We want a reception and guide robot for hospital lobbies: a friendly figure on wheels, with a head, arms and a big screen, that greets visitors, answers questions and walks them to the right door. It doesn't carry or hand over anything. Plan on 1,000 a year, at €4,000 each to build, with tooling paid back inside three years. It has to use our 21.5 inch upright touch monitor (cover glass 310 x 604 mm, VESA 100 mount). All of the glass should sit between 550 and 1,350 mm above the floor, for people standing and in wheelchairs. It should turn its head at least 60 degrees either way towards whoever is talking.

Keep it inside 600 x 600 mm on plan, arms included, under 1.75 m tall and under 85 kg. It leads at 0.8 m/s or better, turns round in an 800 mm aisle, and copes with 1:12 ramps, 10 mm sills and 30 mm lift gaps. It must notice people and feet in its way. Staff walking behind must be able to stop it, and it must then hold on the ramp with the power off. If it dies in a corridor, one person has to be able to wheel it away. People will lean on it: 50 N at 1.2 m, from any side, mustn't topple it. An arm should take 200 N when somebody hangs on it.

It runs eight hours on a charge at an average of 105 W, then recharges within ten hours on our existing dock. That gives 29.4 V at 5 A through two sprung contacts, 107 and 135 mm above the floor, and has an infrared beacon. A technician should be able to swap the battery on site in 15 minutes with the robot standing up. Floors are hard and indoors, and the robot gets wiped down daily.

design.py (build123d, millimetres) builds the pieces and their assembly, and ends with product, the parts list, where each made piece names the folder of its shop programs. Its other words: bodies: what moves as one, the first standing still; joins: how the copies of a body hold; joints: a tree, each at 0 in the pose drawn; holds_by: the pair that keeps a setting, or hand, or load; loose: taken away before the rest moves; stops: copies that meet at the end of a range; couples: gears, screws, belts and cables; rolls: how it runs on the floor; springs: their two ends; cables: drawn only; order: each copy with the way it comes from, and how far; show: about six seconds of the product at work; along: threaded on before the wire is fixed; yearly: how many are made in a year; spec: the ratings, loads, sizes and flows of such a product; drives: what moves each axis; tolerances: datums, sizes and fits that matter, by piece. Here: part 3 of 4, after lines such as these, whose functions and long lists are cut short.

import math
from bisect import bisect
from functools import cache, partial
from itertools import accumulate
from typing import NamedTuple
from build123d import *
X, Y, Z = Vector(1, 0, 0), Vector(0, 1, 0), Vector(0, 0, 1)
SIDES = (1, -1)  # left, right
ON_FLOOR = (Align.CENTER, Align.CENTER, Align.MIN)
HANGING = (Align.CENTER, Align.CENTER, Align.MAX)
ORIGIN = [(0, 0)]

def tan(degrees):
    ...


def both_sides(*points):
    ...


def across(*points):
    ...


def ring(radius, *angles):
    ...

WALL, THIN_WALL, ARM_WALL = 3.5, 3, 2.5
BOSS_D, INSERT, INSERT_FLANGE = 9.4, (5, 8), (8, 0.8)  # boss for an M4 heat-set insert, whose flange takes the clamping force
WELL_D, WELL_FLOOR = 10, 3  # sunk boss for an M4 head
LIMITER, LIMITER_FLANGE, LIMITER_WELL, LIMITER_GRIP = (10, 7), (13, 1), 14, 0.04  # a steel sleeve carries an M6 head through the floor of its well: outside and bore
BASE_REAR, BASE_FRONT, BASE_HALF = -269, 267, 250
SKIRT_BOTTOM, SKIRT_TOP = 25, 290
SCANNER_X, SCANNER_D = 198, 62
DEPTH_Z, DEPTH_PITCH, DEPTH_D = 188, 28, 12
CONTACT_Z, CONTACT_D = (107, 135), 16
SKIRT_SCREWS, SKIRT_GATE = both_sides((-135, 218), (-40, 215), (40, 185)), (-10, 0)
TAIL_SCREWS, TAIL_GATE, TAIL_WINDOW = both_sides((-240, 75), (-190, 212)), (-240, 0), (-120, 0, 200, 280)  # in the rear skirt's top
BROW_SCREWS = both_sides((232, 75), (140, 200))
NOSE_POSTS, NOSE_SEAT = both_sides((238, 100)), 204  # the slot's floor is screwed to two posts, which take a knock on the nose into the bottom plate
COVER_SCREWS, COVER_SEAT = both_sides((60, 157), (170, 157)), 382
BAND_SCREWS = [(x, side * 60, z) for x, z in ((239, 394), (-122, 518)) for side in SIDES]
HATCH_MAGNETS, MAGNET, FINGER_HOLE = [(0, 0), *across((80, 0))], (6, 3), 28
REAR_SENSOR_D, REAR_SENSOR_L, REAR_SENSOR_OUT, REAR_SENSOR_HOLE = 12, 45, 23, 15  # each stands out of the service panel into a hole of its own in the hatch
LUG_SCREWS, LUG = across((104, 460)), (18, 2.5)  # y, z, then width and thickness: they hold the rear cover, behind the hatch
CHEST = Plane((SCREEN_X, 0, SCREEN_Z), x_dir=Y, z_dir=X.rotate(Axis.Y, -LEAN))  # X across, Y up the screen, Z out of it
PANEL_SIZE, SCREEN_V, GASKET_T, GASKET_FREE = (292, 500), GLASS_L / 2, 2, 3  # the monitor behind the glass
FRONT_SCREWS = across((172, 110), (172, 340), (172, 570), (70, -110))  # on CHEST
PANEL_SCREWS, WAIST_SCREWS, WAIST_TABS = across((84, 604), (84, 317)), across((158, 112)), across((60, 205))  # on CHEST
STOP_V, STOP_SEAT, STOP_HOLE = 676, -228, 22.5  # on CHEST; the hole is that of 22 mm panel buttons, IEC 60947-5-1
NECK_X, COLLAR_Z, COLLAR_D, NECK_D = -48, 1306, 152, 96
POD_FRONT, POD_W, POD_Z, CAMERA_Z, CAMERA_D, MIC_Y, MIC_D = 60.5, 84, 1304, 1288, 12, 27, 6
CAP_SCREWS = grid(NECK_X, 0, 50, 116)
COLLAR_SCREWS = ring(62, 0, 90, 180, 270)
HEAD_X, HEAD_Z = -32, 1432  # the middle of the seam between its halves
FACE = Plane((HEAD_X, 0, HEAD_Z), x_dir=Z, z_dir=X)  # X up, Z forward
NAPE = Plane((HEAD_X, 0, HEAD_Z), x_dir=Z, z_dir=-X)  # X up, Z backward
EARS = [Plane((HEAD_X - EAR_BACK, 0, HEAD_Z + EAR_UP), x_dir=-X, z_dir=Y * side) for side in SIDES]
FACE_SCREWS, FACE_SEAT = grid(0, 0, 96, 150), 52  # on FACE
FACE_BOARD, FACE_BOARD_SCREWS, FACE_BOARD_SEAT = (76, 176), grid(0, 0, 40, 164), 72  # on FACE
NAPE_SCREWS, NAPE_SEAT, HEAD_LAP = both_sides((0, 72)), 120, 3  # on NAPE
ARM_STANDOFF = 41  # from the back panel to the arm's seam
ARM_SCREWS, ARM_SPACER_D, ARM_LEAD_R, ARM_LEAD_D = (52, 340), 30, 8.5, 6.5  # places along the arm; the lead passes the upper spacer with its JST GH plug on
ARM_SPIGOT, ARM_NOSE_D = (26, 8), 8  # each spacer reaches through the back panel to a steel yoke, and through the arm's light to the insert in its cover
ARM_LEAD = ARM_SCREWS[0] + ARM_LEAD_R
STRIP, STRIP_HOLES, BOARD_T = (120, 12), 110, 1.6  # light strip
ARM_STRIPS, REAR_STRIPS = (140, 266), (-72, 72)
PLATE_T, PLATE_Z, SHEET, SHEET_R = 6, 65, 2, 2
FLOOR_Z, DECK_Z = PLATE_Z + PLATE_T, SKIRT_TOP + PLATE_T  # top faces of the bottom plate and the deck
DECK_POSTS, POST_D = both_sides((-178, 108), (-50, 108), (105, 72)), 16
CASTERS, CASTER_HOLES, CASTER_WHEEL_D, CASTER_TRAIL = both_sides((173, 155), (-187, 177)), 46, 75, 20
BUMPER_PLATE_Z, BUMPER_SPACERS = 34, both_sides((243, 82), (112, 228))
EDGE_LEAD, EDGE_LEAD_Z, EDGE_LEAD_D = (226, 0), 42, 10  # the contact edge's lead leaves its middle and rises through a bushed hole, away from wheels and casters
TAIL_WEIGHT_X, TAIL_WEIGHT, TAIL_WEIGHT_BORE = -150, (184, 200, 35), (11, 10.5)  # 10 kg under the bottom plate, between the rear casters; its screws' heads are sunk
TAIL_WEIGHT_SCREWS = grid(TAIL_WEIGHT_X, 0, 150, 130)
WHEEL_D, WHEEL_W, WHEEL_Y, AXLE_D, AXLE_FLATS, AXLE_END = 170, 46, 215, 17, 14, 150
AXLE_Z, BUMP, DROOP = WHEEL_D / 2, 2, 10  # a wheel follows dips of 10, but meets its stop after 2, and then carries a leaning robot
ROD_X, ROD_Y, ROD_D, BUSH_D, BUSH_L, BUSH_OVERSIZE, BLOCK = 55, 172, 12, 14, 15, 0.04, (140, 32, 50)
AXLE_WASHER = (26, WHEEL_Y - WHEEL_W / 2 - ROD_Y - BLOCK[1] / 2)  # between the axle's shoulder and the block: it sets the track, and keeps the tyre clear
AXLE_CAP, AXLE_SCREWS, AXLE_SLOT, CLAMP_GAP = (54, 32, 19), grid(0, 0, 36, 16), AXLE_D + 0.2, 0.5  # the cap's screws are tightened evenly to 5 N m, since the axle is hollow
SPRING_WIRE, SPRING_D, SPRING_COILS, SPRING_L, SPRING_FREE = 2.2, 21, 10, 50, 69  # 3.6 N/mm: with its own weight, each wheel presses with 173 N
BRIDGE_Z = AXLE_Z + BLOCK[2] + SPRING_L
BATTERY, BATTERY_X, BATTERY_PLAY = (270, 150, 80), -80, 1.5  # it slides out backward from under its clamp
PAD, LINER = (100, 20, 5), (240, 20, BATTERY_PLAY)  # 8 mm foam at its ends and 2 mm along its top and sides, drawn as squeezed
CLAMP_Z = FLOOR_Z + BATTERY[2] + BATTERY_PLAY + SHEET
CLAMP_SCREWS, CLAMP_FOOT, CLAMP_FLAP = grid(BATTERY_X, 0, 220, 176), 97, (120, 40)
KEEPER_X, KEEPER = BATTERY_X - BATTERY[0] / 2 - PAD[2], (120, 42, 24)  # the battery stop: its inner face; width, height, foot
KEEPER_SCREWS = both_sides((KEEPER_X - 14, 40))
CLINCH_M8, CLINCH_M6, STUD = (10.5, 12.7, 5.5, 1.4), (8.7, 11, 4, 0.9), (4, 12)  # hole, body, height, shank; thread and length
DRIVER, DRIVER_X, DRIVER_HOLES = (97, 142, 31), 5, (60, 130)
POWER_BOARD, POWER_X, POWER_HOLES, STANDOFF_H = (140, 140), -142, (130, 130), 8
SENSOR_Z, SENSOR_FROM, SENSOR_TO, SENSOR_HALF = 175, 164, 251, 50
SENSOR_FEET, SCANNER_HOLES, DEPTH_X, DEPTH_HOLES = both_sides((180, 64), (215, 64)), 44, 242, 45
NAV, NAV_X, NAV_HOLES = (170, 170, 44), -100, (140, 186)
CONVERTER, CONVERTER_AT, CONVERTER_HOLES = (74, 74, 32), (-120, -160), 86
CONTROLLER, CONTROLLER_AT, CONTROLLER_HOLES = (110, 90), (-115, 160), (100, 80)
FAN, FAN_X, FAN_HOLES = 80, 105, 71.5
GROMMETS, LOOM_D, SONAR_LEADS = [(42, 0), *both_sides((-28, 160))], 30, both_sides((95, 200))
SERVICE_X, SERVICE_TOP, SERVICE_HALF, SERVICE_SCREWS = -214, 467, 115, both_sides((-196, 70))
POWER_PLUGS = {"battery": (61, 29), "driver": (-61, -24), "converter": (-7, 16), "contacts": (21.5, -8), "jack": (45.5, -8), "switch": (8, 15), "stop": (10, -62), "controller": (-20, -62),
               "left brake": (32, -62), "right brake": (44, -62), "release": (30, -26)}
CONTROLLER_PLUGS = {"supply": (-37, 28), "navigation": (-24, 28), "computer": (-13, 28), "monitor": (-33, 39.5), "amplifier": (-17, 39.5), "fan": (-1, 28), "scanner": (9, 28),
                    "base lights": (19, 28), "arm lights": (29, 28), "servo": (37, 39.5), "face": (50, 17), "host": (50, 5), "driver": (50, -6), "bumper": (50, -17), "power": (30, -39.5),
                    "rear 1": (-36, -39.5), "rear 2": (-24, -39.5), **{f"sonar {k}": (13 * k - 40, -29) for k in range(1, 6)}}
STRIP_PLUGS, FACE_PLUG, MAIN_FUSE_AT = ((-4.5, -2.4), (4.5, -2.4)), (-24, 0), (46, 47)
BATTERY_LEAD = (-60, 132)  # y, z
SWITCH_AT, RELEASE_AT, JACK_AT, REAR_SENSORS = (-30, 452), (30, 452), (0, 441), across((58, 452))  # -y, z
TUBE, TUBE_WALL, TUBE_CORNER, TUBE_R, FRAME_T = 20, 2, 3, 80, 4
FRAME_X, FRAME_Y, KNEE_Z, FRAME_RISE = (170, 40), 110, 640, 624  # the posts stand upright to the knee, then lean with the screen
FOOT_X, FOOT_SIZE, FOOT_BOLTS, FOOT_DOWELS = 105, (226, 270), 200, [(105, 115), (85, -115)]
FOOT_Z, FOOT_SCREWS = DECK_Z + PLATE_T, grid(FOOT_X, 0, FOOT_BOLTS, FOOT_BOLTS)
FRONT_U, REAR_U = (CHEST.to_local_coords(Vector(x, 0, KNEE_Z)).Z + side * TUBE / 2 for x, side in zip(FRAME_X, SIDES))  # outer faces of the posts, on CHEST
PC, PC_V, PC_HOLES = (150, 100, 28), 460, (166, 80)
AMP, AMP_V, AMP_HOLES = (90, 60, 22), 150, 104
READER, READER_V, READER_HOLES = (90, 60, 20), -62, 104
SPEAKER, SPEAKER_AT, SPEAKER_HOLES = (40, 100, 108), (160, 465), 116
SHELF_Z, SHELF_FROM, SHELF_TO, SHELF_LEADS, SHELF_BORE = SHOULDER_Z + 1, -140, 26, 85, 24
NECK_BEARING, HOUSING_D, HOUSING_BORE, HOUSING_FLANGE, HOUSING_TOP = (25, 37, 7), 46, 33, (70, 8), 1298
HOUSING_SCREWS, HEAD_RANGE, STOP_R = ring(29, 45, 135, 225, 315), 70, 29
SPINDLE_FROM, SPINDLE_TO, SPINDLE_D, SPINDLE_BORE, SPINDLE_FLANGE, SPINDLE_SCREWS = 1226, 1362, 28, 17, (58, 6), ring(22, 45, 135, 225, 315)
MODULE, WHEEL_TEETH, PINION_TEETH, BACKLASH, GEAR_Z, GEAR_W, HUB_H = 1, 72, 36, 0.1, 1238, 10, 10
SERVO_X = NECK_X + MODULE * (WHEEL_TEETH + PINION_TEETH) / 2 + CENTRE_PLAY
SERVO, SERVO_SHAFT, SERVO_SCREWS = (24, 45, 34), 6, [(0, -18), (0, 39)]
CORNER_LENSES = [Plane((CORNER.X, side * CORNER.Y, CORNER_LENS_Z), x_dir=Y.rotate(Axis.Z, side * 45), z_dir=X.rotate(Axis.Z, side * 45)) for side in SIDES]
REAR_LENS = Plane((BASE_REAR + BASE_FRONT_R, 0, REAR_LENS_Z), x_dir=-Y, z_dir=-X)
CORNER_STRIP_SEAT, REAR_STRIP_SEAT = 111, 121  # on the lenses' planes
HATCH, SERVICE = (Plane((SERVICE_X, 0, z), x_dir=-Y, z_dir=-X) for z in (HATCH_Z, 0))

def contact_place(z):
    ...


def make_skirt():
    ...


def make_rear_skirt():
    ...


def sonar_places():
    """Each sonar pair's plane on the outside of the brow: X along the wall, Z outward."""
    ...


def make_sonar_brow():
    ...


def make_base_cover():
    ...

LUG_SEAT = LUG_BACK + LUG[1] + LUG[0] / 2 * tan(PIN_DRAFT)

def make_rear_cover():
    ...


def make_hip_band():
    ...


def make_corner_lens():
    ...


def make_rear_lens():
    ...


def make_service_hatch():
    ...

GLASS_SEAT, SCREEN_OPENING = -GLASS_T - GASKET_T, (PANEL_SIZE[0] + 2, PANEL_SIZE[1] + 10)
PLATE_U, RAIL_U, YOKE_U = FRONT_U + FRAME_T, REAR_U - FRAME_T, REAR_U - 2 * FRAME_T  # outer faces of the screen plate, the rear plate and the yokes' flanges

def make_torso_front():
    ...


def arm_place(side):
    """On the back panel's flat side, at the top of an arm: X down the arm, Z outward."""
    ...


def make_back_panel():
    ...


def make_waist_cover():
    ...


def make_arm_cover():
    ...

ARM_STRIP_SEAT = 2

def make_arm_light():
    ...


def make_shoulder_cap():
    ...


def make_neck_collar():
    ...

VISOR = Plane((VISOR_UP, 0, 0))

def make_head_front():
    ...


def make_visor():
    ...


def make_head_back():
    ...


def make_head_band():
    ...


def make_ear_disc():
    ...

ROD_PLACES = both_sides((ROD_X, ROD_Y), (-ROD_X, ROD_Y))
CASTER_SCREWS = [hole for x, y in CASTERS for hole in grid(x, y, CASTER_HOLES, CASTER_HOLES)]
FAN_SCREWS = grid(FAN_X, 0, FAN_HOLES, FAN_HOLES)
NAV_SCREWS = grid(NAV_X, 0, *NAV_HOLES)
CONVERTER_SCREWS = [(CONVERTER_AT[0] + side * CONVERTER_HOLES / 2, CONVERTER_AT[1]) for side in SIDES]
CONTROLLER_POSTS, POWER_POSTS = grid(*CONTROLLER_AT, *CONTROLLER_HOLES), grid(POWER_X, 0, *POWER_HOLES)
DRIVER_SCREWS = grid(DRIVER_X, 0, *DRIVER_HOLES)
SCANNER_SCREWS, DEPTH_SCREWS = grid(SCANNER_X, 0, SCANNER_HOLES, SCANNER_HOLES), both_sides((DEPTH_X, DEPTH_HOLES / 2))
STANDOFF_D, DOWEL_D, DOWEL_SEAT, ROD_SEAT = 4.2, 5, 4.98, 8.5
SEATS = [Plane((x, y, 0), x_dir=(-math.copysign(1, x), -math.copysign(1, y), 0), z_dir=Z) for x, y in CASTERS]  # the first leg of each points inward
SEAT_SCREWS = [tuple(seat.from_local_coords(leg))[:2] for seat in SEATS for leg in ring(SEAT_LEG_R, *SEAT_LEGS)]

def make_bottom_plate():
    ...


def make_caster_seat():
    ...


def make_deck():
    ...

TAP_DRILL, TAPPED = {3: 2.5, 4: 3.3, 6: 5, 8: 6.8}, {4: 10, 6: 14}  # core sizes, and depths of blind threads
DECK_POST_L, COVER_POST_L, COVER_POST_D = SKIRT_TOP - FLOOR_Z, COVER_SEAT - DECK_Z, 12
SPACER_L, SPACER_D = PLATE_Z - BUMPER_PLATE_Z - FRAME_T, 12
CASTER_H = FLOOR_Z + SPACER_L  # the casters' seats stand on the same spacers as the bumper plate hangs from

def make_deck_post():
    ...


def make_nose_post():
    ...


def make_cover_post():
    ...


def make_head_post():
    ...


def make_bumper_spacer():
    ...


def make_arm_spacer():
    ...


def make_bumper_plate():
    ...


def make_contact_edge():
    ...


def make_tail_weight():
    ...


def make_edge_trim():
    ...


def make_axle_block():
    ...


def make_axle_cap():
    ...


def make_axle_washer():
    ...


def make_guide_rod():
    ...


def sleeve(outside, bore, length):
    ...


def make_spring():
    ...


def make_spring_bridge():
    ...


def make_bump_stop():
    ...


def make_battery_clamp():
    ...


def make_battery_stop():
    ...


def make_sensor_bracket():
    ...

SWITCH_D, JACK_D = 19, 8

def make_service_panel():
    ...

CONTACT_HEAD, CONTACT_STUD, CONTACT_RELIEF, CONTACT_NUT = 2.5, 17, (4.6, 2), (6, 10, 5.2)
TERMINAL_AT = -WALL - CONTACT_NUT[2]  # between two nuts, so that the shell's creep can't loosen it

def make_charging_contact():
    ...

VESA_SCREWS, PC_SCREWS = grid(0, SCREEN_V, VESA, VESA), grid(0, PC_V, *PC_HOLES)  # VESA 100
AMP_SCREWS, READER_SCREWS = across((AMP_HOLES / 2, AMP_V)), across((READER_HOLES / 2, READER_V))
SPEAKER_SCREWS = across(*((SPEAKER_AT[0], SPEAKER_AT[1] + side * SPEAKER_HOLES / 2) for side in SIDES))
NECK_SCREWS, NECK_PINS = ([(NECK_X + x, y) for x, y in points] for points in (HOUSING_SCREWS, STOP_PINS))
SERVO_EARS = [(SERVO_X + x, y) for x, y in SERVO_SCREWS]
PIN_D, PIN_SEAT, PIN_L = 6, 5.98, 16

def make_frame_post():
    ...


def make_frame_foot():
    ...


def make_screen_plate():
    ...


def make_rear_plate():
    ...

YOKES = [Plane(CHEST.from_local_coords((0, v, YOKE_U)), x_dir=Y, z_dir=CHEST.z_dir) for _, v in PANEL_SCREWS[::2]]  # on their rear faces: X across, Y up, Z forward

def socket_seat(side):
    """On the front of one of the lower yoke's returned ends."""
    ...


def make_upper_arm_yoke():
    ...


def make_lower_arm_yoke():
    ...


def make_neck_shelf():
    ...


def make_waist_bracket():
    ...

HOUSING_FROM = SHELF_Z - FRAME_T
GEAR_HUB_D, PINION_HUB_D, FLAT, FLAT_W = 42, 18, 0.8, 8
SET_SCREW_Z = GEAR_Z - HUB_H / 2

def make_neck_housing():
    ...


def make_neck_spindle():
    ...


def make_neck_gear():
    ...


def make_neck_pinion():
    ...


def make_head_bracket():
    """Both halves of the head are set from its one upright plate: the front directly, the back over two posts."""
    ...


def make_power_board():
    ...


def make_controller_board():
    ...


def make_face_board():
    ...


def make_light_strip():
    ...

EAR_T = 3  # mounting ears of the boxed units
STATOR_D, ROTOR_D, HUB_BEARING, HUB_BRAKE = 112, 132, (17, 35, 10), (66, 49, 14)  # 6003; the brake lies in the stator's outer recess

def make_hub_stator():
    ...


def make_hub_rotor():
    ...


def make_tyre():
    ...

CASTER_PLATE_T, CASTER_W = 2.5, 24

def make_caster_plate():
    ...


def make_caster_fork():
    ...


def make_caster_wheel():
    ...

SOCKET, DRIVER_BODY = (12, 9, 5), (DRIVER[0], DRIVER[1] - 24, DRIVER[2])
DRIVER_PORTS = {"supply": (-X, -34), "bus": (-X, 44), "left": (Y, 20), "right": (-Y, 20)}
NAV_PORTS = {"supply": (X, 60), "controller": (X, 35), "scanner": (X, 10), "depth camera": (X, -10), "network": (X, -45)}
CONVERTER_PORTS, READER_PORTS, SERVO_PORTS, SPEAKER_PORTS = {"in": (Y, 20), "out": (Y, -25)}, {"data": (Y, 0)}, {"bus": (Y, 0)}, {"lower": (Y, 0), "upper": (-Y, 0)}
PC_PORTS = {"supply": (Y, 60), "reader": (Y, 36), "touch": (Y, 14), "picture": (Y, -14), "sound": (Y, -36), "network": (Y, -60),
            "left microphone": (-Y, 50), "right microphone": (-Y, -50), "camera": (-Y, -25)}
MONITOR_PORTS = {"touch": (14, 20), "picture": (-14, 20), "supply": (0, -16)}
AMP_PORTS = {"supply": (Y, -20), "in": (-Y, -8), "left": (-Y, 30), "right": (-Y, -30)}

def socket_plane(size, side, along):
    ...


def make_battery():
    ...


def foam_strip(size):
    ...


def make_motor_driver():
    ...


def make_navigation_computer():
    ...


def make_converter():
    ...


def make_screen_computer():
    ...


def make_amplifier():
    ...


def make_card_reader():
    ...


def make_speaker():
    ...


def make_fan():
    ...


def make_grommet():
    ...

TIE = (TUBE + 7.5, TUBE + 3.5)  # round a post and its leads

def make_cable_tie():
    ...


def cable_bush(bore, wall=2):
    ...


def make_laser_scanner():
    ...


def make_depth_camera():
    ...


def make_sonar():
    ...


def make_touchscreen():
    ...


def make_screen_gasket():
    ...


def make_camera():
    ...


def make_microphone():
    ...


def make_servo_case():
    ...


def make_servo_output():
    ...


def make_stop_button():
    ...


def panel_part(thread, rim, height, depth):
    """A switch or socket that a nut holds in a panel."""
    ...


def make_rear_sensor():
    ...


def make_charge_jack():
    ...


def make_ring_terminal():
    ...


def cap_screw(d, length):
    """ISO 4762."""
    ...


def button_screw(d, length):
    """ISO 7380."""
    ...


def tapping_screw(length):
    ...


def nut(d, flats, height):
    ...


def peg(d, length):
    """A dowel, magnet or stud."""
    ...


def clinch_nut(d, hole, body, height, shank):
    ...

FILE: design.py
def make_insert():
    with BuildPart() as insert:
        for d, length in (INSERT, INSERT_FLANGE):
            Cylinder(d / 2, length, align=HANGING)
        Hole(2)
    return insert.part


def make_limiter():
    with BuildPart() as limiter:
        Cylinder((LIMITER[0] + LIMITER_GRIP) / 2, WELL_FLOOR, align=ON_FLOOR)
        with Locations((0, 0, WELL_FLOOR)):
            Cylinder(LIMITER_FLANGE[0] / 2, LIMITER_FLANGE[1], align=ON_FLOOR)
        Hole(LIMITER[1] / 2)
    return limiter.part


def set_screw(d, length):
    with BuildPart() as screw:
        Cylinder(d / 2, length, align=HANGING)
        with BuildSketch():
            RegularPolygon(d / 4, 6, major_radius=False)
        extrude(amount=-2, mode=Mode.SUBTRACT)
    return screw.part


# ---------------------------------------------------------------- where the copies stand
def spots(points, level, up=1, plane=Plane.XY):
    """Places on a plane at a level; with up = -1 they face the other way."""
    return [plane.location * Pos(x, y, level) * Rot(0 if up > 0 else 180, 0, 0) for x, y in points]


def on(planes, points, level, up=1):
    return [place for plane in planes for place in spots(points, level, up, plane)]


WHEELS = [Plane((0, side * WHEEL_Y, AXLE_Z), x_dir=X, z_dir=Y * side) for side in SIDES]
CARRIERS = [Plane((0, side * ROD_Y, AXLE_Z)) for side in SIDES]
ARM_SEATS = [arm_place(side) for side in SIDES]
ARM_COVERS = [seat.offset(ARM_STANDOFF) for seat in ARM_SEATS]
ARM_LIGHTS = [Plane(plane.origin, x_dir=plane.x_dir, z_dir=-plane.z_dir) for plane in ARM_COVERS]
CONTACTS = [contact_place(z) for z in CONTACT_Z]
STRIPS = [*on(CORNER_LENSES, ORIGIN, CORNER_STRIP_SEAT - BOARD_T), *on([REAR_LENS], [(x, 0) for x in REAR_STRIPS], REAR_STRIP_SEAT - BOARD_T),
          *on(ARM_LIGHTS, [(s, 0) for s in ARM_STRIPS], ARM_STRIP_SEAT - BOARD_T)]
ARM_BOLTS = [(s, 0) for s in ARM_SCREWS]
POD = Plane((POD_FRONT - 1.3, 0, CAMERA_Z), x_dir=Y, z_dir=X)
NECK = Plane((NECK_X, 0, 0))
PINION = Plane((SERVO_X, 0, 0), x_dir=X.rotate(Axis.Z, 180 + 180 / PINION_TEETH))
POWER_Z, CONTROLLER_Z = CLAMP_Z - SHEET + STANDOFF_H, SKIRT_TOP + 12
POWER_PLACE, CONTROLLER_PLACE = Pos(POWER_X, 0, POWER_Z) * Rot(0, 0, 180), Pos(*CONTROLLER_AT, CONTROLLER_Z)
DRIVER_PLACE, NAV_PLACE, CONVERTER_PLACE = Pos(DRIVER_X, 0, CLAMP_Z), Pos(NAV_X, 0, DECK_Z), Pos(*CONVERTER_AT, DECK_Z)
PC_PLACE, AMP_PLACE, READER_PLACE = *spots([(0, PC_V), (0, AMP_V)], FRONT_U, -1, CHEST), CHEST.location * Pos(0, READER_V, PLATE_U)
SPEAKER_PLACES = [place * Rot(0, 0, turn) for place, turn in zip(spots(across(SPEAKER_AT), FRONT_U, -1, CHEST), (0, 180))]
SERVO_PLACE = Pos(SERVO_X, (SERVO_SCREWS[0][1] + SERVO_SCREWS[1][1]) / 2, SHELF_Z)  # the middle of its case
TIE_X, TIE_Y = TIE[0] / 2, FRAME_Y + (TUBE - TIE[1]) / 2
TIES = [place for side in SIDES for place in (*(Pos(FRAME_X[1] - TUBE / 2 + TIE_X, side * TIE_Y, z) for z in (500, 600)),
                                              Plane(CHEST.from_local_coords((side * TIE_Y, 130, REAR_U + TIE_X)), x_dir=CHEST.z_dir, z_dir=CHEST.y_dir).location)]
PADS = [Plane((x, 0, z), x_dir=Y, z_dir=X) for x, z in ((BATTERY_X + BATTERY[0] / 2, CLAMP_Z - 26), (KEEPER_X, FLOOR_Z + 26))]
LINERS = [Plane((BATTERY_X, 0, FLOOR_Z + BATTERY[2])), *(Plane((BATTERY_X, side * BATTERY[1] / 2, FLOOR_Z + BATTERY[2] / 2), x_dir=X, z_dir=Y * side) for side in SIDES)]
SOCKET_SEATS = [Plane(YOKES[1].location * socket_seat(side).location) for side in SIDES]
ARM_SOCKETS = on(SOCKET_SEATS, ORIGIN, 0)
LIMITER_H = WELL_FLOOR + LIMITER_FLANGE[1]
BEARING_LEVELS = (HOUSING_FROM, HOUSING_TOP - NECK_BEARING[2])

if __name__ == "__main__":
    def each(piece, places):
        return [place * piece for place in places]

    assembly = Compound(children=[
        Pos(0, 0, PLATE_Z) * make_bottom_plate(),  # Bottom plate-1
        Pos(0, 0, PLATE_Z) * make_edge_trim(),  # Edge trim-1
        *each(make_bumper_spacer(), spots(SEAT_SCREWS, FLOOR_Z)),  # Seat spacer
        *each(make_caster_seat(), on(SEATS, ORIGIN, CASTER_H)),  # Caster seat
        *each(cap_screw(6, 40), spots(SEAT_SCREWS, CASTER_H + PLATE_T)),  # Seat screw
        *each(make_caster_plate(), spots(CASTERS, CASTER_H)),  # Caster plate
        *each(make_caster_fork(), spots(CASTERS, CASTER_H)),  # Caster fork
        *each(make_caster_wheel(), [Pos(x - CASTER_TRAIL, y, CASTER_WHEEL_D / 2) * Rot(90, 0, 0) for x, y in CASTERS]),  # Caster wheel
        *each(button_screw(6, 10), spots(CASTER_SCREWS, CASTER_H - CASTER_PLATE_T, -1)),  # Caster screw
        *each(make_bumper_spacer(), spots(BUMPER_SPACERS, PLATE_Z - SPACER_L)),  # Bumper spacer
        Pos(0, 0, BUMPER_PLATE_Z) * make_bumper_plate(),  # Bumper plate-1
        *each(cap_screw(6, 40), spots(BUMPER_SPACERS, BUMPER_PLATE_Z, -1)),  # Bumper screw
        Location() * make_contact_edge(),  # Contact edge-1
        Pos(*EDGE_LEAD, FLOOR_Z) * cable_bush(EDGE_LEAD_D),  # Edge lead bush-1
        Pos(0, 0, PLATE_Z - TAIL_WEIGHT[2]) * make_tail_weight(),  # Tail weight-1
        *each(cap_screw(6, 30), spots(TAIL_WEIGHT_SCREWS, PLATE_Z - TAIL_WEIGHT[2] + TAIL_WEIGHT_BORE[1], -1)),  # Tail weight screw
        *each(make_deck_post(), spots(DECK_POSTS, FLOOR_Z)),  # Deck post
        *each(make_nose_post(), spots(NOSE_POSTS, FLOOR_Z)),  # Nose post
        *each(make_guide_rod(), spots(ROD_PLACES, FLOOR_Z)),  # Guide rod
        *each(cap_screw(6, 16), spots(DECK_POSTS, PLATE_Z, -1) + spots(DECK_POSTS, DECK_Z) + spots(NOSE_POSTS, PLATE_Z, -1)),  # Post screw
        *each(sleeve(24, ROD_D, AXLE_Z - DROOP - FLOOR_Z), spots(ROD_PLACES, FLOOR_Z)),  # Rebound washer
        *each(make_axle_block(), on(CARRIERS, ORIGIN, 0)),  # Axle block
        *each(sleeve(BUSH_D + BUSH_OVERSIZE, ROD_D, BUSH_L), spots(ROD_PLACES, AXLE_Z) + spots(ROD_PLACES, AXLE_Z + BLOCK[2] - BUSH_L)),  # Guide bush
        *each(make_axle_cap(), on(CARRIERS, ORIGIN, -CLAMP_GAP)),  # Axle cap
        *each(cap_screw(6, 30), on(CARRIERS, AXLE_SCREWS, -CLAMP_GAP - AXLE_CAP[2], -1)),  # Axle screw
        *each(make_axle_washer(), on(WHEELS, ORIGIN, -WHEEL_W / 2 - AXLE_WASHER[1])),  # Axle washer
        *each(make_hub_stator(), on(WHEELS, ORIGIN, 0)),  # Hub motor stator
        *each(sleeve(*HUB_BRAKE), on(WHEELS, ORIGIN, 3)),  # Hub brake
        *each(sleeve(HUB_BEARING[1], HUB_BEARING[0] + 0.06, HUB_BEARING[2]), [wheel.location * Pos(0, 0, z) for wheel in WHEELS for z in (-18, 8)]),  # Hub bearing
        *each(make_hub_rotor(), on(WHEELS, ORIGIN, 0)),  # Hub motor rotor
        *each(make_tyre(), on(WHEELS, ORIGIN, 0)),  # Tyre
        *each(make_spring(), spots(ROD_PLACES, BRIDGE_Z - SPRING_L)),  # Suspension spring
        *each(make_spring_bridge(), on(CARRIERS, ORIGIN, BRIDGE_Z - AXLE_Z)),  # Spring bridge
        *each(make_bump_stop(), on(CARRIERS, ORIGIN, BLOCK[2] + BUMP)),  # Bump stop
        *each(nut(8, 13, 6.8), on(CARRIERS, ORIGIN, BRIDGE_Z + PLATE_T - AXLE_Z)),  # Bump stop nut
        *each(nut(8, 13, 9.2), spots(ROD_PLACES, PLATE_Z, -1) + spots(ROD_PLACES, BRIDGE_Z + PLATE_T)),  # Rod nut
        Pos(BATTERY_X, 0, FLOOR_Z) * make_battery(),  # Battery-1
        *each(foam_strip(PAD), on(PADS, ORIGIN, 0)),  # Battery pad
        *each(foam_strip(LINER), on(LINERS, ORIGIN, 0)),  # Battery liner
        Pos(0, 0, FLOOR_Z) * make_battery_clamp(),  # Battery clamp-1
        Pos(0, 0, FLOOR_Z) * make_battery_stop(),  # Battery stop-1
        *each(peg(*STUD), spots(DRIVER_SCREWS, CLAMP_Z - SHEET)),  # Driver stud
        DRIVER_PLACE * make_motor_driver(),  # Motor driver-1
        *each(nut(4, 7, 5), spots(DRIVER_SCREWS, CLAMP_Z + EAR_T)),  # Driver nut
        *each(sleeve(STANDOFF_D, 3, STANDOFF_H), spots(POWER_POSTS, CLAMP_Z - SHEET)),  # Power board standoff
        POWER_PLACE * make_power_board(),  # Power board-1
        Pos(0, 0, FLOOR_Z) * make_sensor_bracket(),  # Sensor bracket-1
        Pos(SCANNER_X, 0, SENSOR_Z) * make_laser_scanner(),  # Laser scanner-1
        Pos(DEPTH_X, 0, SENSOR_Z) * make_depth_camera(),  # Depth camera-1
        *each(cap_screw(3, 6), spots(SCANNER_SCREWS + DEPTH_SCREWS, SENSOR_Z - SHEET, -1)),  # Sensor screw
        *each(button_screw(4, 8), spots(CLAMP_SCREWS + SENSOR_FEET + KEEPER_SCREWS, FLOOR_Z + SHEET)),  # Bracket screw
        Location() * make_skirt(),  # Skirt-1

        *each(make_limiter(), spots(NOSE_POSTS, NOSE_SEAT)),  # Nose limiter
        *each(button_screw(6, 16), spots(NOSE_POSTS, NOSE_SEAT + LIMITER_H)),  # Nose screw
        Location() * make_rear_skirt(),  # Rear skirt-1
        *each(make_corner_lens(), on(CORNER_LENSES, ORIGIN, 0)),  # Corner lens
        REAR_LENS.location * make_rear_lens(),  # Rear lens-1
        *each(make_light_strip(), STRIPS),  # Light strip
        *each(tapping_screw(9.5), [strip * place for strip in STRIPS for place in spots(across((STRIP_HOLES / 2, 0)), 0, -1)]),  # Strip screw
        *each(make_charging_contact(), on(CONTACTS, ORIGIN, 0)),  # Charging contact
        *each(make_ring_terminal(), on(CONTACTS, ORIGIN, TERMINAL_AT, -1)),  # Ring terminal
        *each(nut(*CONTACT_NUT), on(CONTACTS, ORIGIN, -WALL, -1) + on(CONTACTS, ORIGIN, TERMINAL_AT - 1, -1)),  # Contact nut
        Location() * make_sonar_brow(),  # Sonar brow-1
        *each(make_sonar(), on(sonar_places(), ORIGIN, 0)),  # Sonar
        Pos(0, 0, SKIRT_TOP) * make_deck(),  # Deck-1
        *each(make_insert(), spots(SKIRT_SCREWS + BROW_SCREWS + TAIL_SCREWS, SKIRT_TOP)),  # Base insert
        *each(button_screw(4, 12), spots(SKIRT_SCREWS + BROW_SCREWS + TAIL_SCREWS, DECK_Z)),  # Skirt screw
        *each(make_grommet(), spots(GROMMETS + SONAR_LEADS, SKIRT_TOP)),  # Grommet
        *each(clinch_nut(8, *CLINCH_M8), spots(FOOT_SCREWS, SKIRT_TOP, -1)),  # Frame nut
        *each(peg(DOWEL_D, 12), spots(FOOT_DOWELS, SKIRT_TOP)),  # Foot dowel
        *each(make_cover_post(), spots(COVER_SCREWS, DECK_Z)),  # Cover post
        *each(button_screw(4, 12), spots(COVER_SCREWS, SKIRT_TOP, -1)),  # Cover post screw
        NAV_PLACE * make_navigation_computer(),  # Navigation computer-1
        CONVERTER_PLACE * make_converter(),  # Converter-1
        *each(button_screw(4, 8), spots(NAV_SCREWS + CONVERTER_SCREWS, DECK_Z + EAR_T)),  # Deck unit screw
        *each(sleeve(STANDOFF_D, 3, CONTROLLER_Z - SKIRT_TOP), spots(CONTROLLER_POSTS, SKIRT_TOP)),  # Controller standoff
        CONTROLLER_PLACE * make_controller_board(),  # Controller board-1
        *each(cap_screw(3, 6), spots(POWER_POSTS, POWER_Z + BOARD_T) + spots(CONTROLLER_POSTS, CONTROLLER_Z + BOARD_T)),  # Board screw
        Pos(FAN_X, 0, DECK_Z) * make_fan(),  # Fan-1
        *each(button_screw(4, 30), spots(FAN_SCREWS, DECK_Z + 25)),  # Fan screw
        Location() * make_service_panel(),  # Service panel-1
        *each(button_screw(4, 10), spots(SERVICE_SCREWS, DECK_Z + FRAME_T)),  # Service screw
        *each(make_rear_sensor(), spots(REAR_SENSORS, REAR_SENSOR_OUT, 1, SERVICE)),  # Rear sensor
        *each(nut(REAR_SENSOR_D, 18, 6), spots(REAR_SENSORS, -FRAME_T, -1, SERVICE) + spots(REAR_SENSORS, 0, 1, SERVICE)),  # Rear sensor nut
        *each(panel_part(SWITCH_D, 22, 14, 30), spots([SWITCH_AT], 0, 1, SERVICE)),  # Power switch
        *each(nut(SWITCH_D, 22, 3), spots([SWITCH_AT], -FRAME_T, -1, SERVICE)),  # Power switch nut
        *each(panel_part(SWITCH_D, 22, 14, 30), spots([RELEASE_AT], 0, 1, SERVICE)),  # Brake release switch
        *each(nut(SWITCH_D, 22, 3), spots([RELEASE_AT], -FRAME_T, -1, SERVICE)),  # Release switch nut
        *each(make_charge_jack(), spots([JACK_AT], 0, 1, SERVICE)),  # Charge jack
        *each(nut(JACK_D, 13, 4), spots([JACK_AT], -FRAME_T, -1, SERVICE)),  # Jack nut
        Location() * make_base_cover(),  # Base cover-1
        Location() * make_rear_cover(),  # Rear cover-1
        *each(button_screw(4, 8), spots(LUG_SCREWS, LUG_SEAT, 1, SERVICE)),  # Rear cover screw
        Location() * make_hip_band(),  # Hip band-1
        *each(make_insert(), [Pos(*p) * Rot(180, 0, 0) for p in BAND_SCREWS]),  # Band insert
        *each(button_screw(4, 10), [Pos(x, y, z - WELL_FLOOR) * Rot(180, 0, 0) for x, y, z in BAND_SCREWS]),  # Band screw
        *each(button_screw(4, 10), spots(COVER_SCREWS, COVER_SEAT + WELL_FLOOR)),  # Cover screw
        HATCH.location * make_service_hatch(),  # Service hatch-1
        *each(peg(*MAGNET), spots(HATCH_MAGNETS, 0, 1, HATCH)),  # Hatch magnet
        Pos(0, 0, DECK_Z) * make_frame_foot(),  # Frame foot-1
        *each(make_frame_post(), spots(both_sides(*((x, FRAME_Y) for x in FRAME_X)), FOOT_Z)),  # Frame post
        CHEST.location * Pos(0, 0, FRONT_U) * make_screen_plate(),  # Screen plate-1
        CHEST.location * Pos(0, 0, RAIL_U) * make_rear_plate(),  # Rear plate-1
        *each(clinch_nut(6, *CLINCH_M6), spots(PANEL_SCREWS, REAR_U, 1, CHEST)),  # Yoke nut
        Pos(0, 0, SHELF_Z) * make_neck_shelf(),  # Neck shelf-1
        *each(cable_bush(SHELF_BORE), spots(both_sides((0, SHELF_LEADS)), SHELF_Z)),  # Shelf bush
        Pos(NECK_X, 0, SPINDLE_TO + FRAME_T) * cable_bush(SPINDLE_BORE),  # Spindle bush-1
        *each(make_cable_tie(), TIES),  # Cable tie
        *each(cap_screw(8, 20), spots(FOOT_SCREWS, FOOT_Z)),  # Frame bolt
        CHEST.location * Pos(0, SCREEN_V, 0) * make_touchscreen(),  # Touchscreen-1
        *each(button_screw(4, 10), spots(VESA_SCREWS, FRONT_U, -1, CHEST)),  # Screen screw
        PC_PLACE * make_screen_computer(),  # Screen computer-1
        AMP_PLACE * make_amplifier(),  # Amplifier-1
        *each(make_speaker(), SPEAKER_PLACES),  # Speaker
        *each(button_screw(4, 8), spots(PC_SCREWS + AMP_SCREWS + SPEAKER_SCREWS, FRONT_U - EAR_T, -1, CHEST)),  # Chest unit screw
        READER_PLACE * make_card_reader(),  # Card reader-1
        *each(button_screw(4, 8), spots(READER_SCREWS, PLATE_U + EAR_T, 1, CHEST)),  # Reader screw
        CHEST.location * make_torso_front(),  # Torso front-1
        CHEST.location * Pos(0, SCREEN_V, GLASS_SEAT) * make_screen_gasket(),  # Screen gasket-1
        *each(make_insert(), spots(FRONT_SCREWS, PLATE_U, -1, CHEST)),  # Front insert
        *each(button_screw(4, 10), spots(FRONT_SCREWS, FRONT_U, -1, CHEST)),  # Front screw
        CHEST.location * make_waist_cover(),  # Waist cover-1
        *each(make_insert(), spots(WAIST_SCREWS, RAIL_U - SHEET, 1, CHEST)),  # Waist insert
        CHEST.location * Pos(0, 0, RAIL_U - SHEET) * make_waist_bracket(),  # Waist bracket-1
        *each(button_screw(4, 8), spots(WAIST_SCREWS, RAIL_U, 1, CHEST) + spots(WAIST_TABS, RAIL_U - SHEET, -1, CHEST)),  # Waist screw
        CHEST.location * make_back_panel(),  # Back panel-1
        YOKES[0].location * make_upper_arm_yoke(),  # Upper arm yoke-1
        YOKES[1].location * make_lower_arm_yoke(),  # Lower arm yoke-1
        *each(panel_part(JACK_D, 12, 8, 14), ARM_SOCKETS),  # Arm light socket
        *each(nut(JACK_D, 13, 4), on(SOCKET_SEATS, ORIGIN, -FRAME_T, -1)),  # Socket nut
        *each(make_limiter(), spots(PANEL_SCREWS, YOKE_U, -1, CHEST)),  # Panel limiter
        *each(button_screw(6, 20), spots(PANEL_SCREWS, YOKE_U - LIMITER_H, -1, CHEST)),  # Panel screw
        *each(make_stop_button(), spots([(0, STOP_V)], STOP_SEAT, -1, CHEST)),  # Emergency stop button
        *each(nut(22, 27, 4), spots([(0, STOP_V)], STOP_SEAT + WELL_FLOOR, 1, CHEST)),  # Stop button nut
        *each(make_arm_spacer(), on(ARM_SEATS, ARM_BOLTS, 0)),  # Arm spacer
        *each(make_arm_light(), on(ARM_LIGHTS, ORIGIN, 0)),  # Arm light
        *each(make_arm_cover(), on(ARM_COVERS, ORIGIN, 0)),  # Arm cover
        *each(make_insert(), on(ARM_COVERS, ARM_BOLTS, 0, -1)),  # Arm insert
        *each(cap_screw(4, 60), on(ARM_SEATS, ARM_BOLTS, -ARM_SPIGOT[1] - FRAME_T, -1)),  # Arm screw
        *each(cable_bush(ARM_LEAD_D, 1), on(ARM_SEATS, [(ARM_LEAD, 0)], -ARM_SPIGOT[1] - FRAME_T, -1)),  # Arm lead bush
        Pos(NECK_X, 0, HOUSING_FROM) * make_neck_housing(),  # Neck housing-1
        *each(peg(PIN_D, PIN_L), spots(NECK_PINS, SHELF_Z + HOUSING_FLANGE[1] - PIN_L) + spots(ring(STOP_R, 180), GEAR_Z, 1, NECK)),  # Neck stop pin
        *each(button_screw(4, 12), spots(NECK_SCREWS, SHELF_Z + HOUSING_FLANGE[1])),  # Housing screw
        *each(sleeve(NECK_BEARING[1], 29.3, NECK_BEARING[2]), [Pos(NECK_X, 0, z) for z in BEARING_LEVELS]),  # Neck bearing outer ring
        *each(sleeve(28.8, NECK_BEARING[0], NECK_BEARING[2]), [Pos(NECK_X, 0, z) for z in BEARING_LEVELS]),  # Neck bearing inner ring
        Pos(NECK_X, 0, SPINDLE_FROM) * make_neck_spindle(),  # Neck spindle-1
        Pos(NECK_X, 0, GEAR_Z) * make_neck_gear(),  # Neck gear-1
        Pos(NECK_X + FLAT - NECK_BEARING[0] / 2 - 8, 0, SET_SCREW_Z) * Rot(0, -90, 0) * set_screw(6, 8),  # Gear set screw-1
        Pos(SERVO_X, 0, SHELF_Z) * make_servo_case(),  # Neck servo-1
        PINION.location * Pos(0, 0, SHELF_Z) * make_servo_output(),  # Neck servo output-1
        *each(cap_screw(3, 6), spots(SERVO_EARS, SHELF_Z + EAR_T)),  # Servo screw
        PINION.location * Pos(0, 0, GEAR_Z) * make_neck_pinion(),  # Neck pinion-1
        PINION.location * Pos(0.5 - SERVO_SHAFT / 2 - 6, 0, SET_SCREW_Z) * Rot(0, -90, 0) * set_screw(4, 6),  # Pinion set screw-1
        Location() * make_shoulder_cap(),  # Shoulder cap-1
        POD.location * make_camera(),  # Camera-1
        *each(make_microphone(), spots(across((MIC_Y, 0)), 0, 1, POD)),  # Microphone
        *each(button_screw(4, 8), spots(CAP_SCREWS, SHELF_Z + WELL_FLOOR)),  # Shoulder screw
        Pos(NECK_X, 0, COLLAR_Z) * make_neck_collar(),  # Neck collar-1
        *each(tapping_screw(9.5), spots(COLLAR_SCREWS, COLLAR_Z + 2.5, 1, NECK)),  # Collar screw
        Location() * make_head_bracket(),  # Head bracket-1
        *each(make_head_post(), spots(NAPE_SCREWS, FACE_SEAT - FRAME_T, -1, FACE)),  # Head post
        *each(button_screw(4, 10), spots(NAPE_SCREWS, FACE_SEAT, 1, FACE)),  # Head post screw
        *each(button_screw(4, 10), spots(SPINDLE_SCREWS, SPINDLE_TO + FRAME_T, 1, NECK)),  # Spindle screw
        FACE.location * make_head_front(),  # Head front-1
        *each(make_insert(), spots(FACE_SCREWS, FACE_SEAT, -1, FACE)),  # Head insert
        FACE.location * Pos(0, 0, FACE_BOARD_SEAT - BOARD_T) * make_face_board(),  # Face board-1
        *each(tapping_screw(9.5), spots(FACE_BOARD_SCREWS, FACE_BOARD_SEAT - BOARD_T, -1, FACE)),  # Face board screw
        FACE.location * VISOR.location * make_visor(),  # Visor-1
        NAPE.location * make_head_back(),  # Head back-1
        *each(button_screw(4, 10), spots(FACE_SCREWS, FACE_SEAT - FRAME_T, -1, FACE)),  # Head front screw
        *each(button_screw(4, 8), spots(NAPE_SCREWS, NAPE_SEAT + WELL_FLOOR, 1, NAPE)),  # Head back screw
        NAPE.location * make_head_band(),  # Head band-1
        *each(make_ear_disc(), on(EARS, ORIGIN, 0)),  # Ear disc
    ])


# ---------------------------------------------------------------- the product
def made(name, material, finish, **more):
    return {name: {"folder": name.lower().replace(" ", "_"), "material": material, "finish": finish, **more}}


def unit(name, bought, grams, finish="black plastic", **more):
    return {name: {"bought": bought, "grams": grams, "finish": finish, **more}}


def standard(size, *names):
    return {name: {"bought": size} for name in names}


def tapped(points, d, pitch, start, end, male=False):
    return [{"male": male, "d": d, "pitch": pitch, "from": [x, y, start], "to": [x, y, end]} for x, y in points]


def copies(name, first, last=None):
    """Copies first to last; with one number."""
    return [f"{name}-{k}" for k in (range(first, last + 1) if last else range(1, first + 1))]


def put(names, way=None, travel=60, **more):
    names = [names] if isinstance(names, str) else names
    return {"put": names, **more} if way is None else {"put": names, "from": list(way), "travel": travel, **more}


def group(name, *steps):
    return {"group": name, "steps": list(steps)}


def joined(names, other, how):
    return [[name, other, how] for name in names]


def chest(y, v, u):
    return list(CHEST.from_local_coords((y, v, u)))


def local(place, *points):
    return [(place * Pos(*point)).position for point in points]


def socket_lead(place, size, ports, name, reach=16):
    """Out of a boxed unit's socket."""
    return local(place * socket_plane(size, *ports[name]).location, (0, 0, -SOCKET[2]), (0, 0, reach))


def board_lead(place, plugs, name, up_to):
    """Out of a plug on a level board, up to a height."""
    start, = local(place, (*plugs[name], BOARD_T + 5))
    return [start, (start.X, start.Y, up_to)]


def strip_lead(strip, plug, reach=21):
    x, y = STRIP_PLUGS[plug]
    return local(STRIPS[strip], (x, y - 2, BOARD_T + 2), (x, y - 2 - reach, BOARD_T + 2))


def through_deck(grommet, dx, dy, up_to):
    return [(grommet[0] + dx, grommet[1] + dy, z) for z in (SKIRT_TOP - 45, up_to)]


def up_the_post(y, v):
    """Tied along the front of a rear post, to a height on the chest."""
    x = FRAME_X[1] + TUBE / 2 + 4
    return [(10, math.copysign(78, y), 380), (x + 10, math.copysign(78, y), 400), (x, y, 460), (x, y, KNEE_Z + 2), chest(y, v, REAR_U + TUBE + 4)]


def into_monitor(name):
    y, v = MONITOR_PORTS[name]
    return [chest(y, SCREEN_V + v, u) for u in (-88, PLATE_U + SOCKET[2])]


def down_the_shelf(side, dx):
    return [(dx, side * SHELF_LEADS, z) for z in (SHELF_Z + 24, SHELF_Z - 35)]


def cable(d, *points, finish="black rubber"):
    """A lead in straight runs, with round corners at the points; a point that isn't on the chassis is (body, point)."""
    bodies = [p[0] if isinstance(tuple(p)[0], str) else "chassis" for p in points]
    places = [Vector(*(p if body == "chassis" else p[1])) for p, body in zip(points, bodies)]
    runs = [b - a for a, b in zip(places, places[1:])]
    turns = [0, *(tan(a.get_angle(b) / 2) for a, b in zip(runs, runs[1:])), 0]
    through = [(bodies[0], places[0], runs[0])]
    for k in range(1, len(runs)):
        radius = min(5 * d, *(0.96 * runs[j].length / (turns[j] + turns[j + 1] + 1e-6) for j in (k - 1, k)))
        setback = max(radius * turns[k], 0.2)
        through += [(bodies[k], places[k] - runs[k - 1].normalized() * setback, runs[k - 1]), (bodies[k], places[k] + runs[k].normalized() * setback, runs[k])]
    through.append((bodies[-1], places[-1], runs[-1]))
    return {"d": d, "finish": finish, "through": [[body, [round(v, 2) for v in at], [round(v, 4) for v in way.normalized()]] for body, at, way in through]}


WHITE, GREY, DARK, BLACK = "#ecebe6 plastic", "#7d827f plastic", "#47494a plastic", "#151517 plastic"
HUB_MOTOR = "6.5 inch brushless hub servo motor 24 V 250 W, 8 N m, with Hall sensors, 4096-count encoder and spring-applied 4 N m brake (7 W to release)"
CASTER, NECK_SERVO = "swivel plate caster 75 x 24, polyurethane, ball race, 98 high, 60 kg", "bus servo 12 V, 2.9 N m stall, 6 mm D shaft, with magnetic encoder"
FLANGED_INSERT = {"bought": "flanged heat-set insert M4, 5 x 8, flange 8 x 0.8", "grams": 0.7, "finish": "brass", "material": "brass C360", "threads": tapped(ORIGIN, 4, 0.7, 0, -INSERT[1])}
SWITCH_NUT = {"bought": "panel nut M19x1", "grams": 3, "finish": "steel", "threads": tapped(ORIGIN, SWITCH_D, 1, 0, 3)}
FLANGED_LIMITER = "flanged compression limiter for M6, 10 x 7 x 3, flange 13 x 1"
NAMES = ("left", "right")
OUT, UP_SCREEN = CHEST.z_dir, CHEST.y_dir
DRIVER_LEAD, NAV_LEAD, CONVERTER_LEAD = (partial(socket_lead, *unit) for unit in ((DRIVER_PLACE, DRIVER_BODY, DRIVER_PORTS), (NAV_PLACE, NAV, NAV_PORTS), (CONVERTER_PLACE, CONVERTER, CONVERTER_PORTS)))
PC_LEAD, AMP_LEAD, READER_LEAD = (partial(socket_lead, *unit) for unit in ((PC_PLACE, PC, PC_PORTS), (AMP_PLACE, AMP, AMP_PORTS), (READER_PLACE, READER, READER_PORTS)))
POWER, CONTROL = partial(board_lead, POWER_PLACE, POWER_PLUGS), partial(board_lead, CONTROLLER_PLACE, CONTROLLER_PLUGS)
MIDDLE_WAY, LEFT_WAY, RIGHT_WAY = (partial(through_deck, at) for at in GROMMETS)
SONARS = sonar_places()
CORNER_DROP, OVER_SEAT = 9.6, CASTER_H + PLATE_T + 4  # the corner lights' leads pass over the casters' seats

# Rails
#   24 V   battery, 25.2 V, 30 A fuse, main relay (power switch); 4 mm2 to the power board
#   loops  24 V, 2 A fuse, through the brake release switch; two, each through its own contact of the stop button, to the coils of the relays
#   drive  24 V, 30 A, through two relays in series, one on each loop; 4 mm2 to the driver. Nothing bridges the first; a resistor across the second precharges the driver
#   brakes 24 V, 0.6 A, from the first loop through a relay on the second; with the release switch in, from ahead of the main relay instead (2 A fuse, with that relay's coil)
#   12 V   converter, 15 A (10 A fuse on its input); 2.5 mm2 to the controller board, which has a fuse for each lead: navigation computer and small loads 4 A; screen computer, monitor and amplifier 3 A
#   neck   12 V, from the small loads' fuse through a relay on the second loop
#   5 V    controller board, 0.3 A, for the sonars and rear sensors; each computer's USB, 0.5 A a port
#   charge 29.4 V, 5 A, from the dock's contacts or the jack, each over an ideal diode (0.2 W), and a 7.5 A fuse
# Stopping: the button opens both loops, which cuts the wheels and the neck and lets the brakes close. Drive and brake relays also drop when the controller's pulses end,
# Pushing by hand: the release switch behind the hatch opens the brakes and both loops, so nothing drives. It works stopped, switched off or with the controller dead;
#   the robot shuts down at 21 V, which leaves it an hour, and a charger or the portable battery in the jack feeds it when the pack has cut out
# Loads and inputs
#   hub motors (15 A peak), their Hall sensors and encoders: driver's left and right channels, one hybrid cable each      their brakes: power board
#   driver: controller's RS485      neck servo and its encoder: controller's servo bus      face board and lights: controller's outputs
#   sonars, rear sensors, contact edge, battery and drive volts, both loops, dock and jack: controller's inputs      fan and scanner supply: controller's 12 V
# scanner, depth camera, controller, touch, reader, camera, microphones and sound: screen computer      speakers: amplifier
# Plugs, and the spare lead that lets the rear skirt and the back panel be set aside, are left out
CABLES = [
    cable(8, *((BATTERY_X - BATTERY[0] / 2 - out, *BATTERY_LEAD) for out in (5, 32)), (BATTERY_X - BATTERY[0] / 2 - 32, BATTERY_LEAD[0], 214), *POWER("battery", 214)[::-1], finish="red rubber"),
    cable(8, *POWER("driver", 228), (DRIVER_X - DRIVER[0] / 2 - 28, DRIVER_PORTS["supply"][1], 228), *DRIVER_LEAD("supply", 28)[::-1], finish="red rubber"),
    *(cable(6.5, *DRIVER_LEAD(name, 34), (10, side * 100, 135), *((f"{name} carrier", (1.6, side * y, AXLE_Z)) for y in (AXLE_END - 42, AXLE_END + 6))) for name, side in zip(NAMES, SIDES)),
    *(cable(3, *POWER(f"{name} brake", 203), (-110, side * 88, 203), (-20, side * 90, 150), *((f"{name} carrier", (-3.3, side * y, AXLE_Z)) for y in (AXLE_END - 36, AXLE_END + 6))) for name, side in zip(NAMES, SIDES)),
    *(cable(2.5, *local(plane.location, (17, 0, TERMINAL_AT - 1.6), (30, 0, TERMINAL_AT - 2)), (-235, 45, plane.origin.Z), (-235 + 4 * k, 30, 196 + 3 * k), *POWER("contacts", 196 + 3 * k)[::-1], finish=colour)
      for k, (plane, colour) in enumerate(zip(CONTACTS, ("black rubber", "red rubber")))),
    cable(6, *POWER("converter", 215), *RIGHT_WAY(-4, 4, 365), (-100, -99, 365), *CONVERTER_LEAD("in", 24)[::-1], finish="red rubber"),
    cable(5, *POWER("jack", 215), *RIGHT_WAY(5, 5, 400), *local(SERVICE.location, (*JACK_AT, -50), (*JACK_AT, -12))),
    cable(3, *POWER("switch", 210), *RIGHT_WAY(5, -4, 410), *local(SERVICE.location, (*SWITCH_AT, -60), (*SWITCH_AT, -29))),
    cable(4, *POWER("release", 220), *RIGHT_WAY(0.5, -9, 420), *local(SERVICE.location, (*RELEASE_AT, -60), (*RELEASE_AT, -29)), finish="grey rubber"),
    cable(4, *POWER("stop", 222), (-100, -100, 226), *RIGHT_WAY(-4, -5, 350), *up_the_post(-107.5, 600), chest(0, STOP_V - 30, -165), chest(0, STOP_V, STOP_SEAT + 56), chest(0, STOP_V, STOP_SEAT + 37)),
    cable(5, *POWER("controller", 230), *LEFT_WAY(-5, -5, 338), *CONTROL("power", 338)[::-1], finish="grey rubber"),
    cable(3, *DRIVER_LEAD("bus", 14), (-58, 44, 225), (-74, 140, 232), *LEFT_WAY(-5, 3, 330), *CONTROL("driver", 330)[::-1], finish="grey rubber"),
    cable(3, (BASE_FRONT - 11, 0, EDGE_LEAD_Z), *((*EDGE_LEAD, z) for z in (EDGE_LEAD_Z, 110)), (140, 26, 150), (10, 120, 215), *LEFT_WAY(4, -4, 334), *CONTROL("bumper", 334)[::-1]),
    cable(6, *CONVERTER_LEAD("out", 22), (-149, -101, 370), *CONTROL("supply", 370)[::-1], finish="red rubber"),
    cable(4, *CONTROL("navigation", 356), (12, 60, 356), *NAV_LEAD("supply", 27)[::-1], finish="red rubber"),
    cable(3, *CONTROL("host", 346), (6, 35, 346), *NAV_LEAD("controller", 21)[::-1], finish="grey rubber"),
    cable(3, *CONTROL("fan", 351), (10, 76, 351), (FAN_X, 62, 351), (FAN_X, 56, DECK_Z + 16), (FAN_X, FAN / 2, DECK_Z + 16)),
    cable(4, (SCANNER_X - 30, 8, 190), (100, 8, 190), *MIDDLE_WAY(-2, 5, 318), *NAV_LEAD("scanner")[::-1], finish="blue rubber"),
    cable(3, (SCANNER_X - 30, -8, 190), (100, -8, 190), *MIDDLE_WAY(5, 0, 360), *CONTROL("scanner", 360)[::-1]),
    cable(4, (DEPTH_X, -45, DEPTH_Z), (DEPTH_X, -62, DEPTH_Z), (150, -56, DEPTH_Z), (100, -30, DEPTH_Z), *MIDDLE_WAY(-2, -5, 318), *NAV_LEAD("depth camera")[::-1]),
    *(cable(3, *local(plane.location, (0, 0, -18), (0, 0, -32)), *way, (x + dx, y, 268), (x + dx, y, 318 + dx), (-10, y * 0.95, 318 + dx), *across_deck, *CONTROL(f"sonar {k}", 345 + 3 * k)[::-1], finish="grey rubber")
      for k, plane, way, (x, y), dx, across_deck in (
          (1, SONARS[0], [(200, 70, 262), (135, 165, 268)], SONAR_LEADS[0], 4, []), (2, SONARS[1], [(140, 178, 272)], SONAR_LEADS[0], 0, []), (3, SONARS[2], [], SONAR_LEADS[0], -4, []),
          (4, SONARS[3], [(140, -178, 272)], SONAR_LEADS[1], 3, [(-100, -100, 357)]), (5, SONARS[4], [], SONAR_LEADS[1], -3, [(-87, -100, 360)]))),
    *(cable(3, *CONTROL(f"rear {k}", 410), *local(SERVICE.location, (*at, -55), (*at, -21)), finish="grey rubber") for k, at in enumerate(REAR_SENSORS, 1)),
    cable(3, *CONTROL("base lights", 342), *LEFT_WAY(4, 5, 342)[::-1], (40, 184, 203), (130, 180, 190), (170, 166, OVER_SEAT), *strip_lead(0, 0, CORNER_DROP)[::-1]),
    cable(3, *strip_lead(0, 1, CORNER_DROP), *((x, y, OVER_SEAT) for x, y in ((173, 150), (150, 100), (150, -100), (173, -150))), *strip_lead(1, 0, CORNER_DROP)[::-1]),
    cable(3, *strip_lead(1, 1, CORNER_DROP), (170, -166, OVER_SEAT), (130, -140, 190), (60, -132, 208), (-200, -132, 208), (-215, -92, 205), *strip_lead(3, 1)[::-1]),
    cable(3, *strip_lead(3, 0), *strip_lead(2, 1)[::-1]),
    cable(4, *CONTROL("computer", 376), *up_the_post(114, 330), chest(62, 360, -58), *PC_LEAD("supply", 30)[::-1], finish="red rubber"),
    cable(4, *CONTROL("monitor", 371), *up_the_post(109.5, 250), *into_monitor("supply"), finish="red rubber"),
    cable(4, *CONTROL("amplifier", 366), *up_the_post(-102, 110), *AMP_LEAD("supply", 30)[::-1], finish="red rubber"),
    cable(5, *NAV_LEAD("network", 30), (10, -60, 350), *up_the_post(-113, 330)[1:], chest(-62, 360, -58), *PC_LEAD("network", 30)[::-1], finish="blue rubber"),
    *(cable(5, *PC_LEAD(name, 22), chest(MONITOR_PORTS[name][0], SCREEN_V + 62, -88), *into_monitor(name)) for name in ("touch", "picture")),
    cable(4, *PC_LEAD("sound", 20), chest(-36, 330, -66), chest(-20, 230, -66), *AMP_LEAD("in")[::-1]),
    cable(3.5, *READER_LEAD("data", 30), chest(0, 4, -85), chest(36, 300, -85), *PC_LEAD("reader", 24)[::-1]),
    *(cable(3, *AMP_LEAD(name, 24), chest(side * 85, 250, -80), chest(side * SPEAKER_AT[0], 350, -82), *socket_lead(place, SPEAKER, SPEAKER_PORTS, end)[::-1])
      for name, side, place, end in zip(NAMES, SIDES, SPEAKER_PLACES, SPEAKER_PORTS)),
    cable(3, *local(POD.location, (0, 0, -15), (0, 0, -28)), *down_the_shelf(-1, 3), *PC_LEAD("camera", 30)[::-1]),
    *(cable(3, *local(POD.location, (side * MIC_Y, 0, -4), (side * MIC_Y, 0, -20)), *down_the_shelf(side, -3), *PC_LEAD(f"{name} microphone", 30)[::-1]) for name, side in zip(NAMES, SIDES)),
    cable(3, *CONTROL("servo", 382), *up_the_post(105, 600), (4, SHELF_LEADS, 1225), (4, SHELF_LEADS, 1275), *socket_lead(SERVO_PLACE, SERVO, SERVO_PORTS, "bus")[::-1]),
    cable(4, *CONTROL("face", 388), *up_the_post(100, 540), (NECK_X, 0, SPINDLE_FROM - 45), (NECK_X, 0, SPINDLE_FROM - 5), ("head", (NECK_X, 0, HEAD_Z + FACE_PLUG[0])),
          ("head", FACE.from_local_coords((*FACE_PLUG, FACE_BOARD_SEAT - 8))), finish="grey rubber"),  # it twists over the spindle's length
    *(cable(3, *CONTROL("arm lights", 392 + side * 2), *up_the_post(side * 118, 230), chest(side * 168, 290, -90), *local(place, (0, 0, 24), (0, 0, 7))) for side, place in zip(SIDES, ARM_SOCKETS)),
    *(cable(3, *local(place, (0, 0, -13), (0, 0, -30)), *(chest(side * 167, v, -166) for v in (385, 550)),
            *local(seat.location, (ARM_LEAD, 0, -44), (ARM_LEAD, 0, ARM_STANDOFF + 8), (ARM_LEAD + 34, 16, ARM_STANDOFF - 3)), *strip_lead(2 * k + 2, 0, 10)[::-1])
      for k, (side, place, seat) in enumerate(zip(SIDES, ARM_SOCKETS, ARM_SEATS), 1)),
    *(cable(3, *strip_lead(k, 1, 10), *strip_lead(k + 1, 0, 10)[::-1]) for k in (4, 6)),
]

product = {
    "name": "Lobby reception guide robot",
    "yearly": 1000,

    "pieces": {
        **made("Skirt", "ABS", WHITE), **made("Sonar brow", "ABS", WHITE), **made("Base cover", "ABS", WHITE), **made("Hip band", "ABS", GREY),
        **made("Rear skirt", "ABS", WHITE), **made("Rear cover", "ABS", WHITE),
        **made("Service hatch", "PC", BLACK),
        **made("Corner lens", "PC", "#dfe4ff plastic"), **made("Rear lens", "PC", "#d5e6ff plastic"),
        **made("Torso front", "ABS", WHITE), **made("Waist cover", "ABS", WHITE), **made("Back panel", "ABS", DARK), **made("Shoulder cap", "ABS", WHITE),
        **made("Arm cover", "ABS", WHITE), **made("Arm light", "PC", "#8468e0 plastic"), **made("Neck collar", "ABS", BLACK),
        **made("Head front", "ABS", WHITE), **made("Head back", "ABS", WHITE), **made("Visor", "PC", "#0b0e16 plastic"), **made("Head band", "ABS", DARK),
        **made("Ear disc", "ABS", "#58595b plastic"),
        **made("Bottom plate", "mild steel S235", "zinc steel"), **made("Deck", "mild steel S235", "zinc steel"),
        **made("Bumper plate", "mild steel S235", "zinc steel"), **made("Spring bridge", "mild steel S235", "zinc steel"),
        **made("Tail weight", "mild steel S235", "zinc steel"),
        **made("Caster seat", "mild steel S235", "zinc steel"), **made("Axle washer", "mild steel S235", "zinc steel"),
        **made("Deck post", "aluminium 6061-T6", "aluminium", threads=tapped(ORIGIN, 6, 1, 0, TAPPED[6]) + tapped(ORIGIN, 6, 1, DECK_POST_L, DECK_POST_L - TAPPED[6])),
        **made("Cover post", "aluminium 6061-T6", "aluminium"), **made("Bumper spacer", "aluminium 6061-T6", "aluminium"),
        **made("Seat spacer", "aluminium 6061-T6", "aluminium", folder="bumper_spacer"), **made("Nose post", "aluminium 6061-T6", "aluminium"),
        **made("Arm spacer", "aluminium 6061-T6", "black paint"), **made("Head post", "aluminium 6061-T6", "aluminium"),
        **made("Upper arm yoke", "mild steel S235", "zinc steel"), **made("Lower arm yoke", "mild steel S235", "zinc steel"),
        **made("Axle block", "aluminium 6061-T6", "aluminium"), **made("Axle cap", "aluminium 6061-T6", "aluminium"),
        **made("Guide rod", "alloy steel 42CrMo4", "steel"), **made("Suspension spring", "spring steel", "blackened steel"),
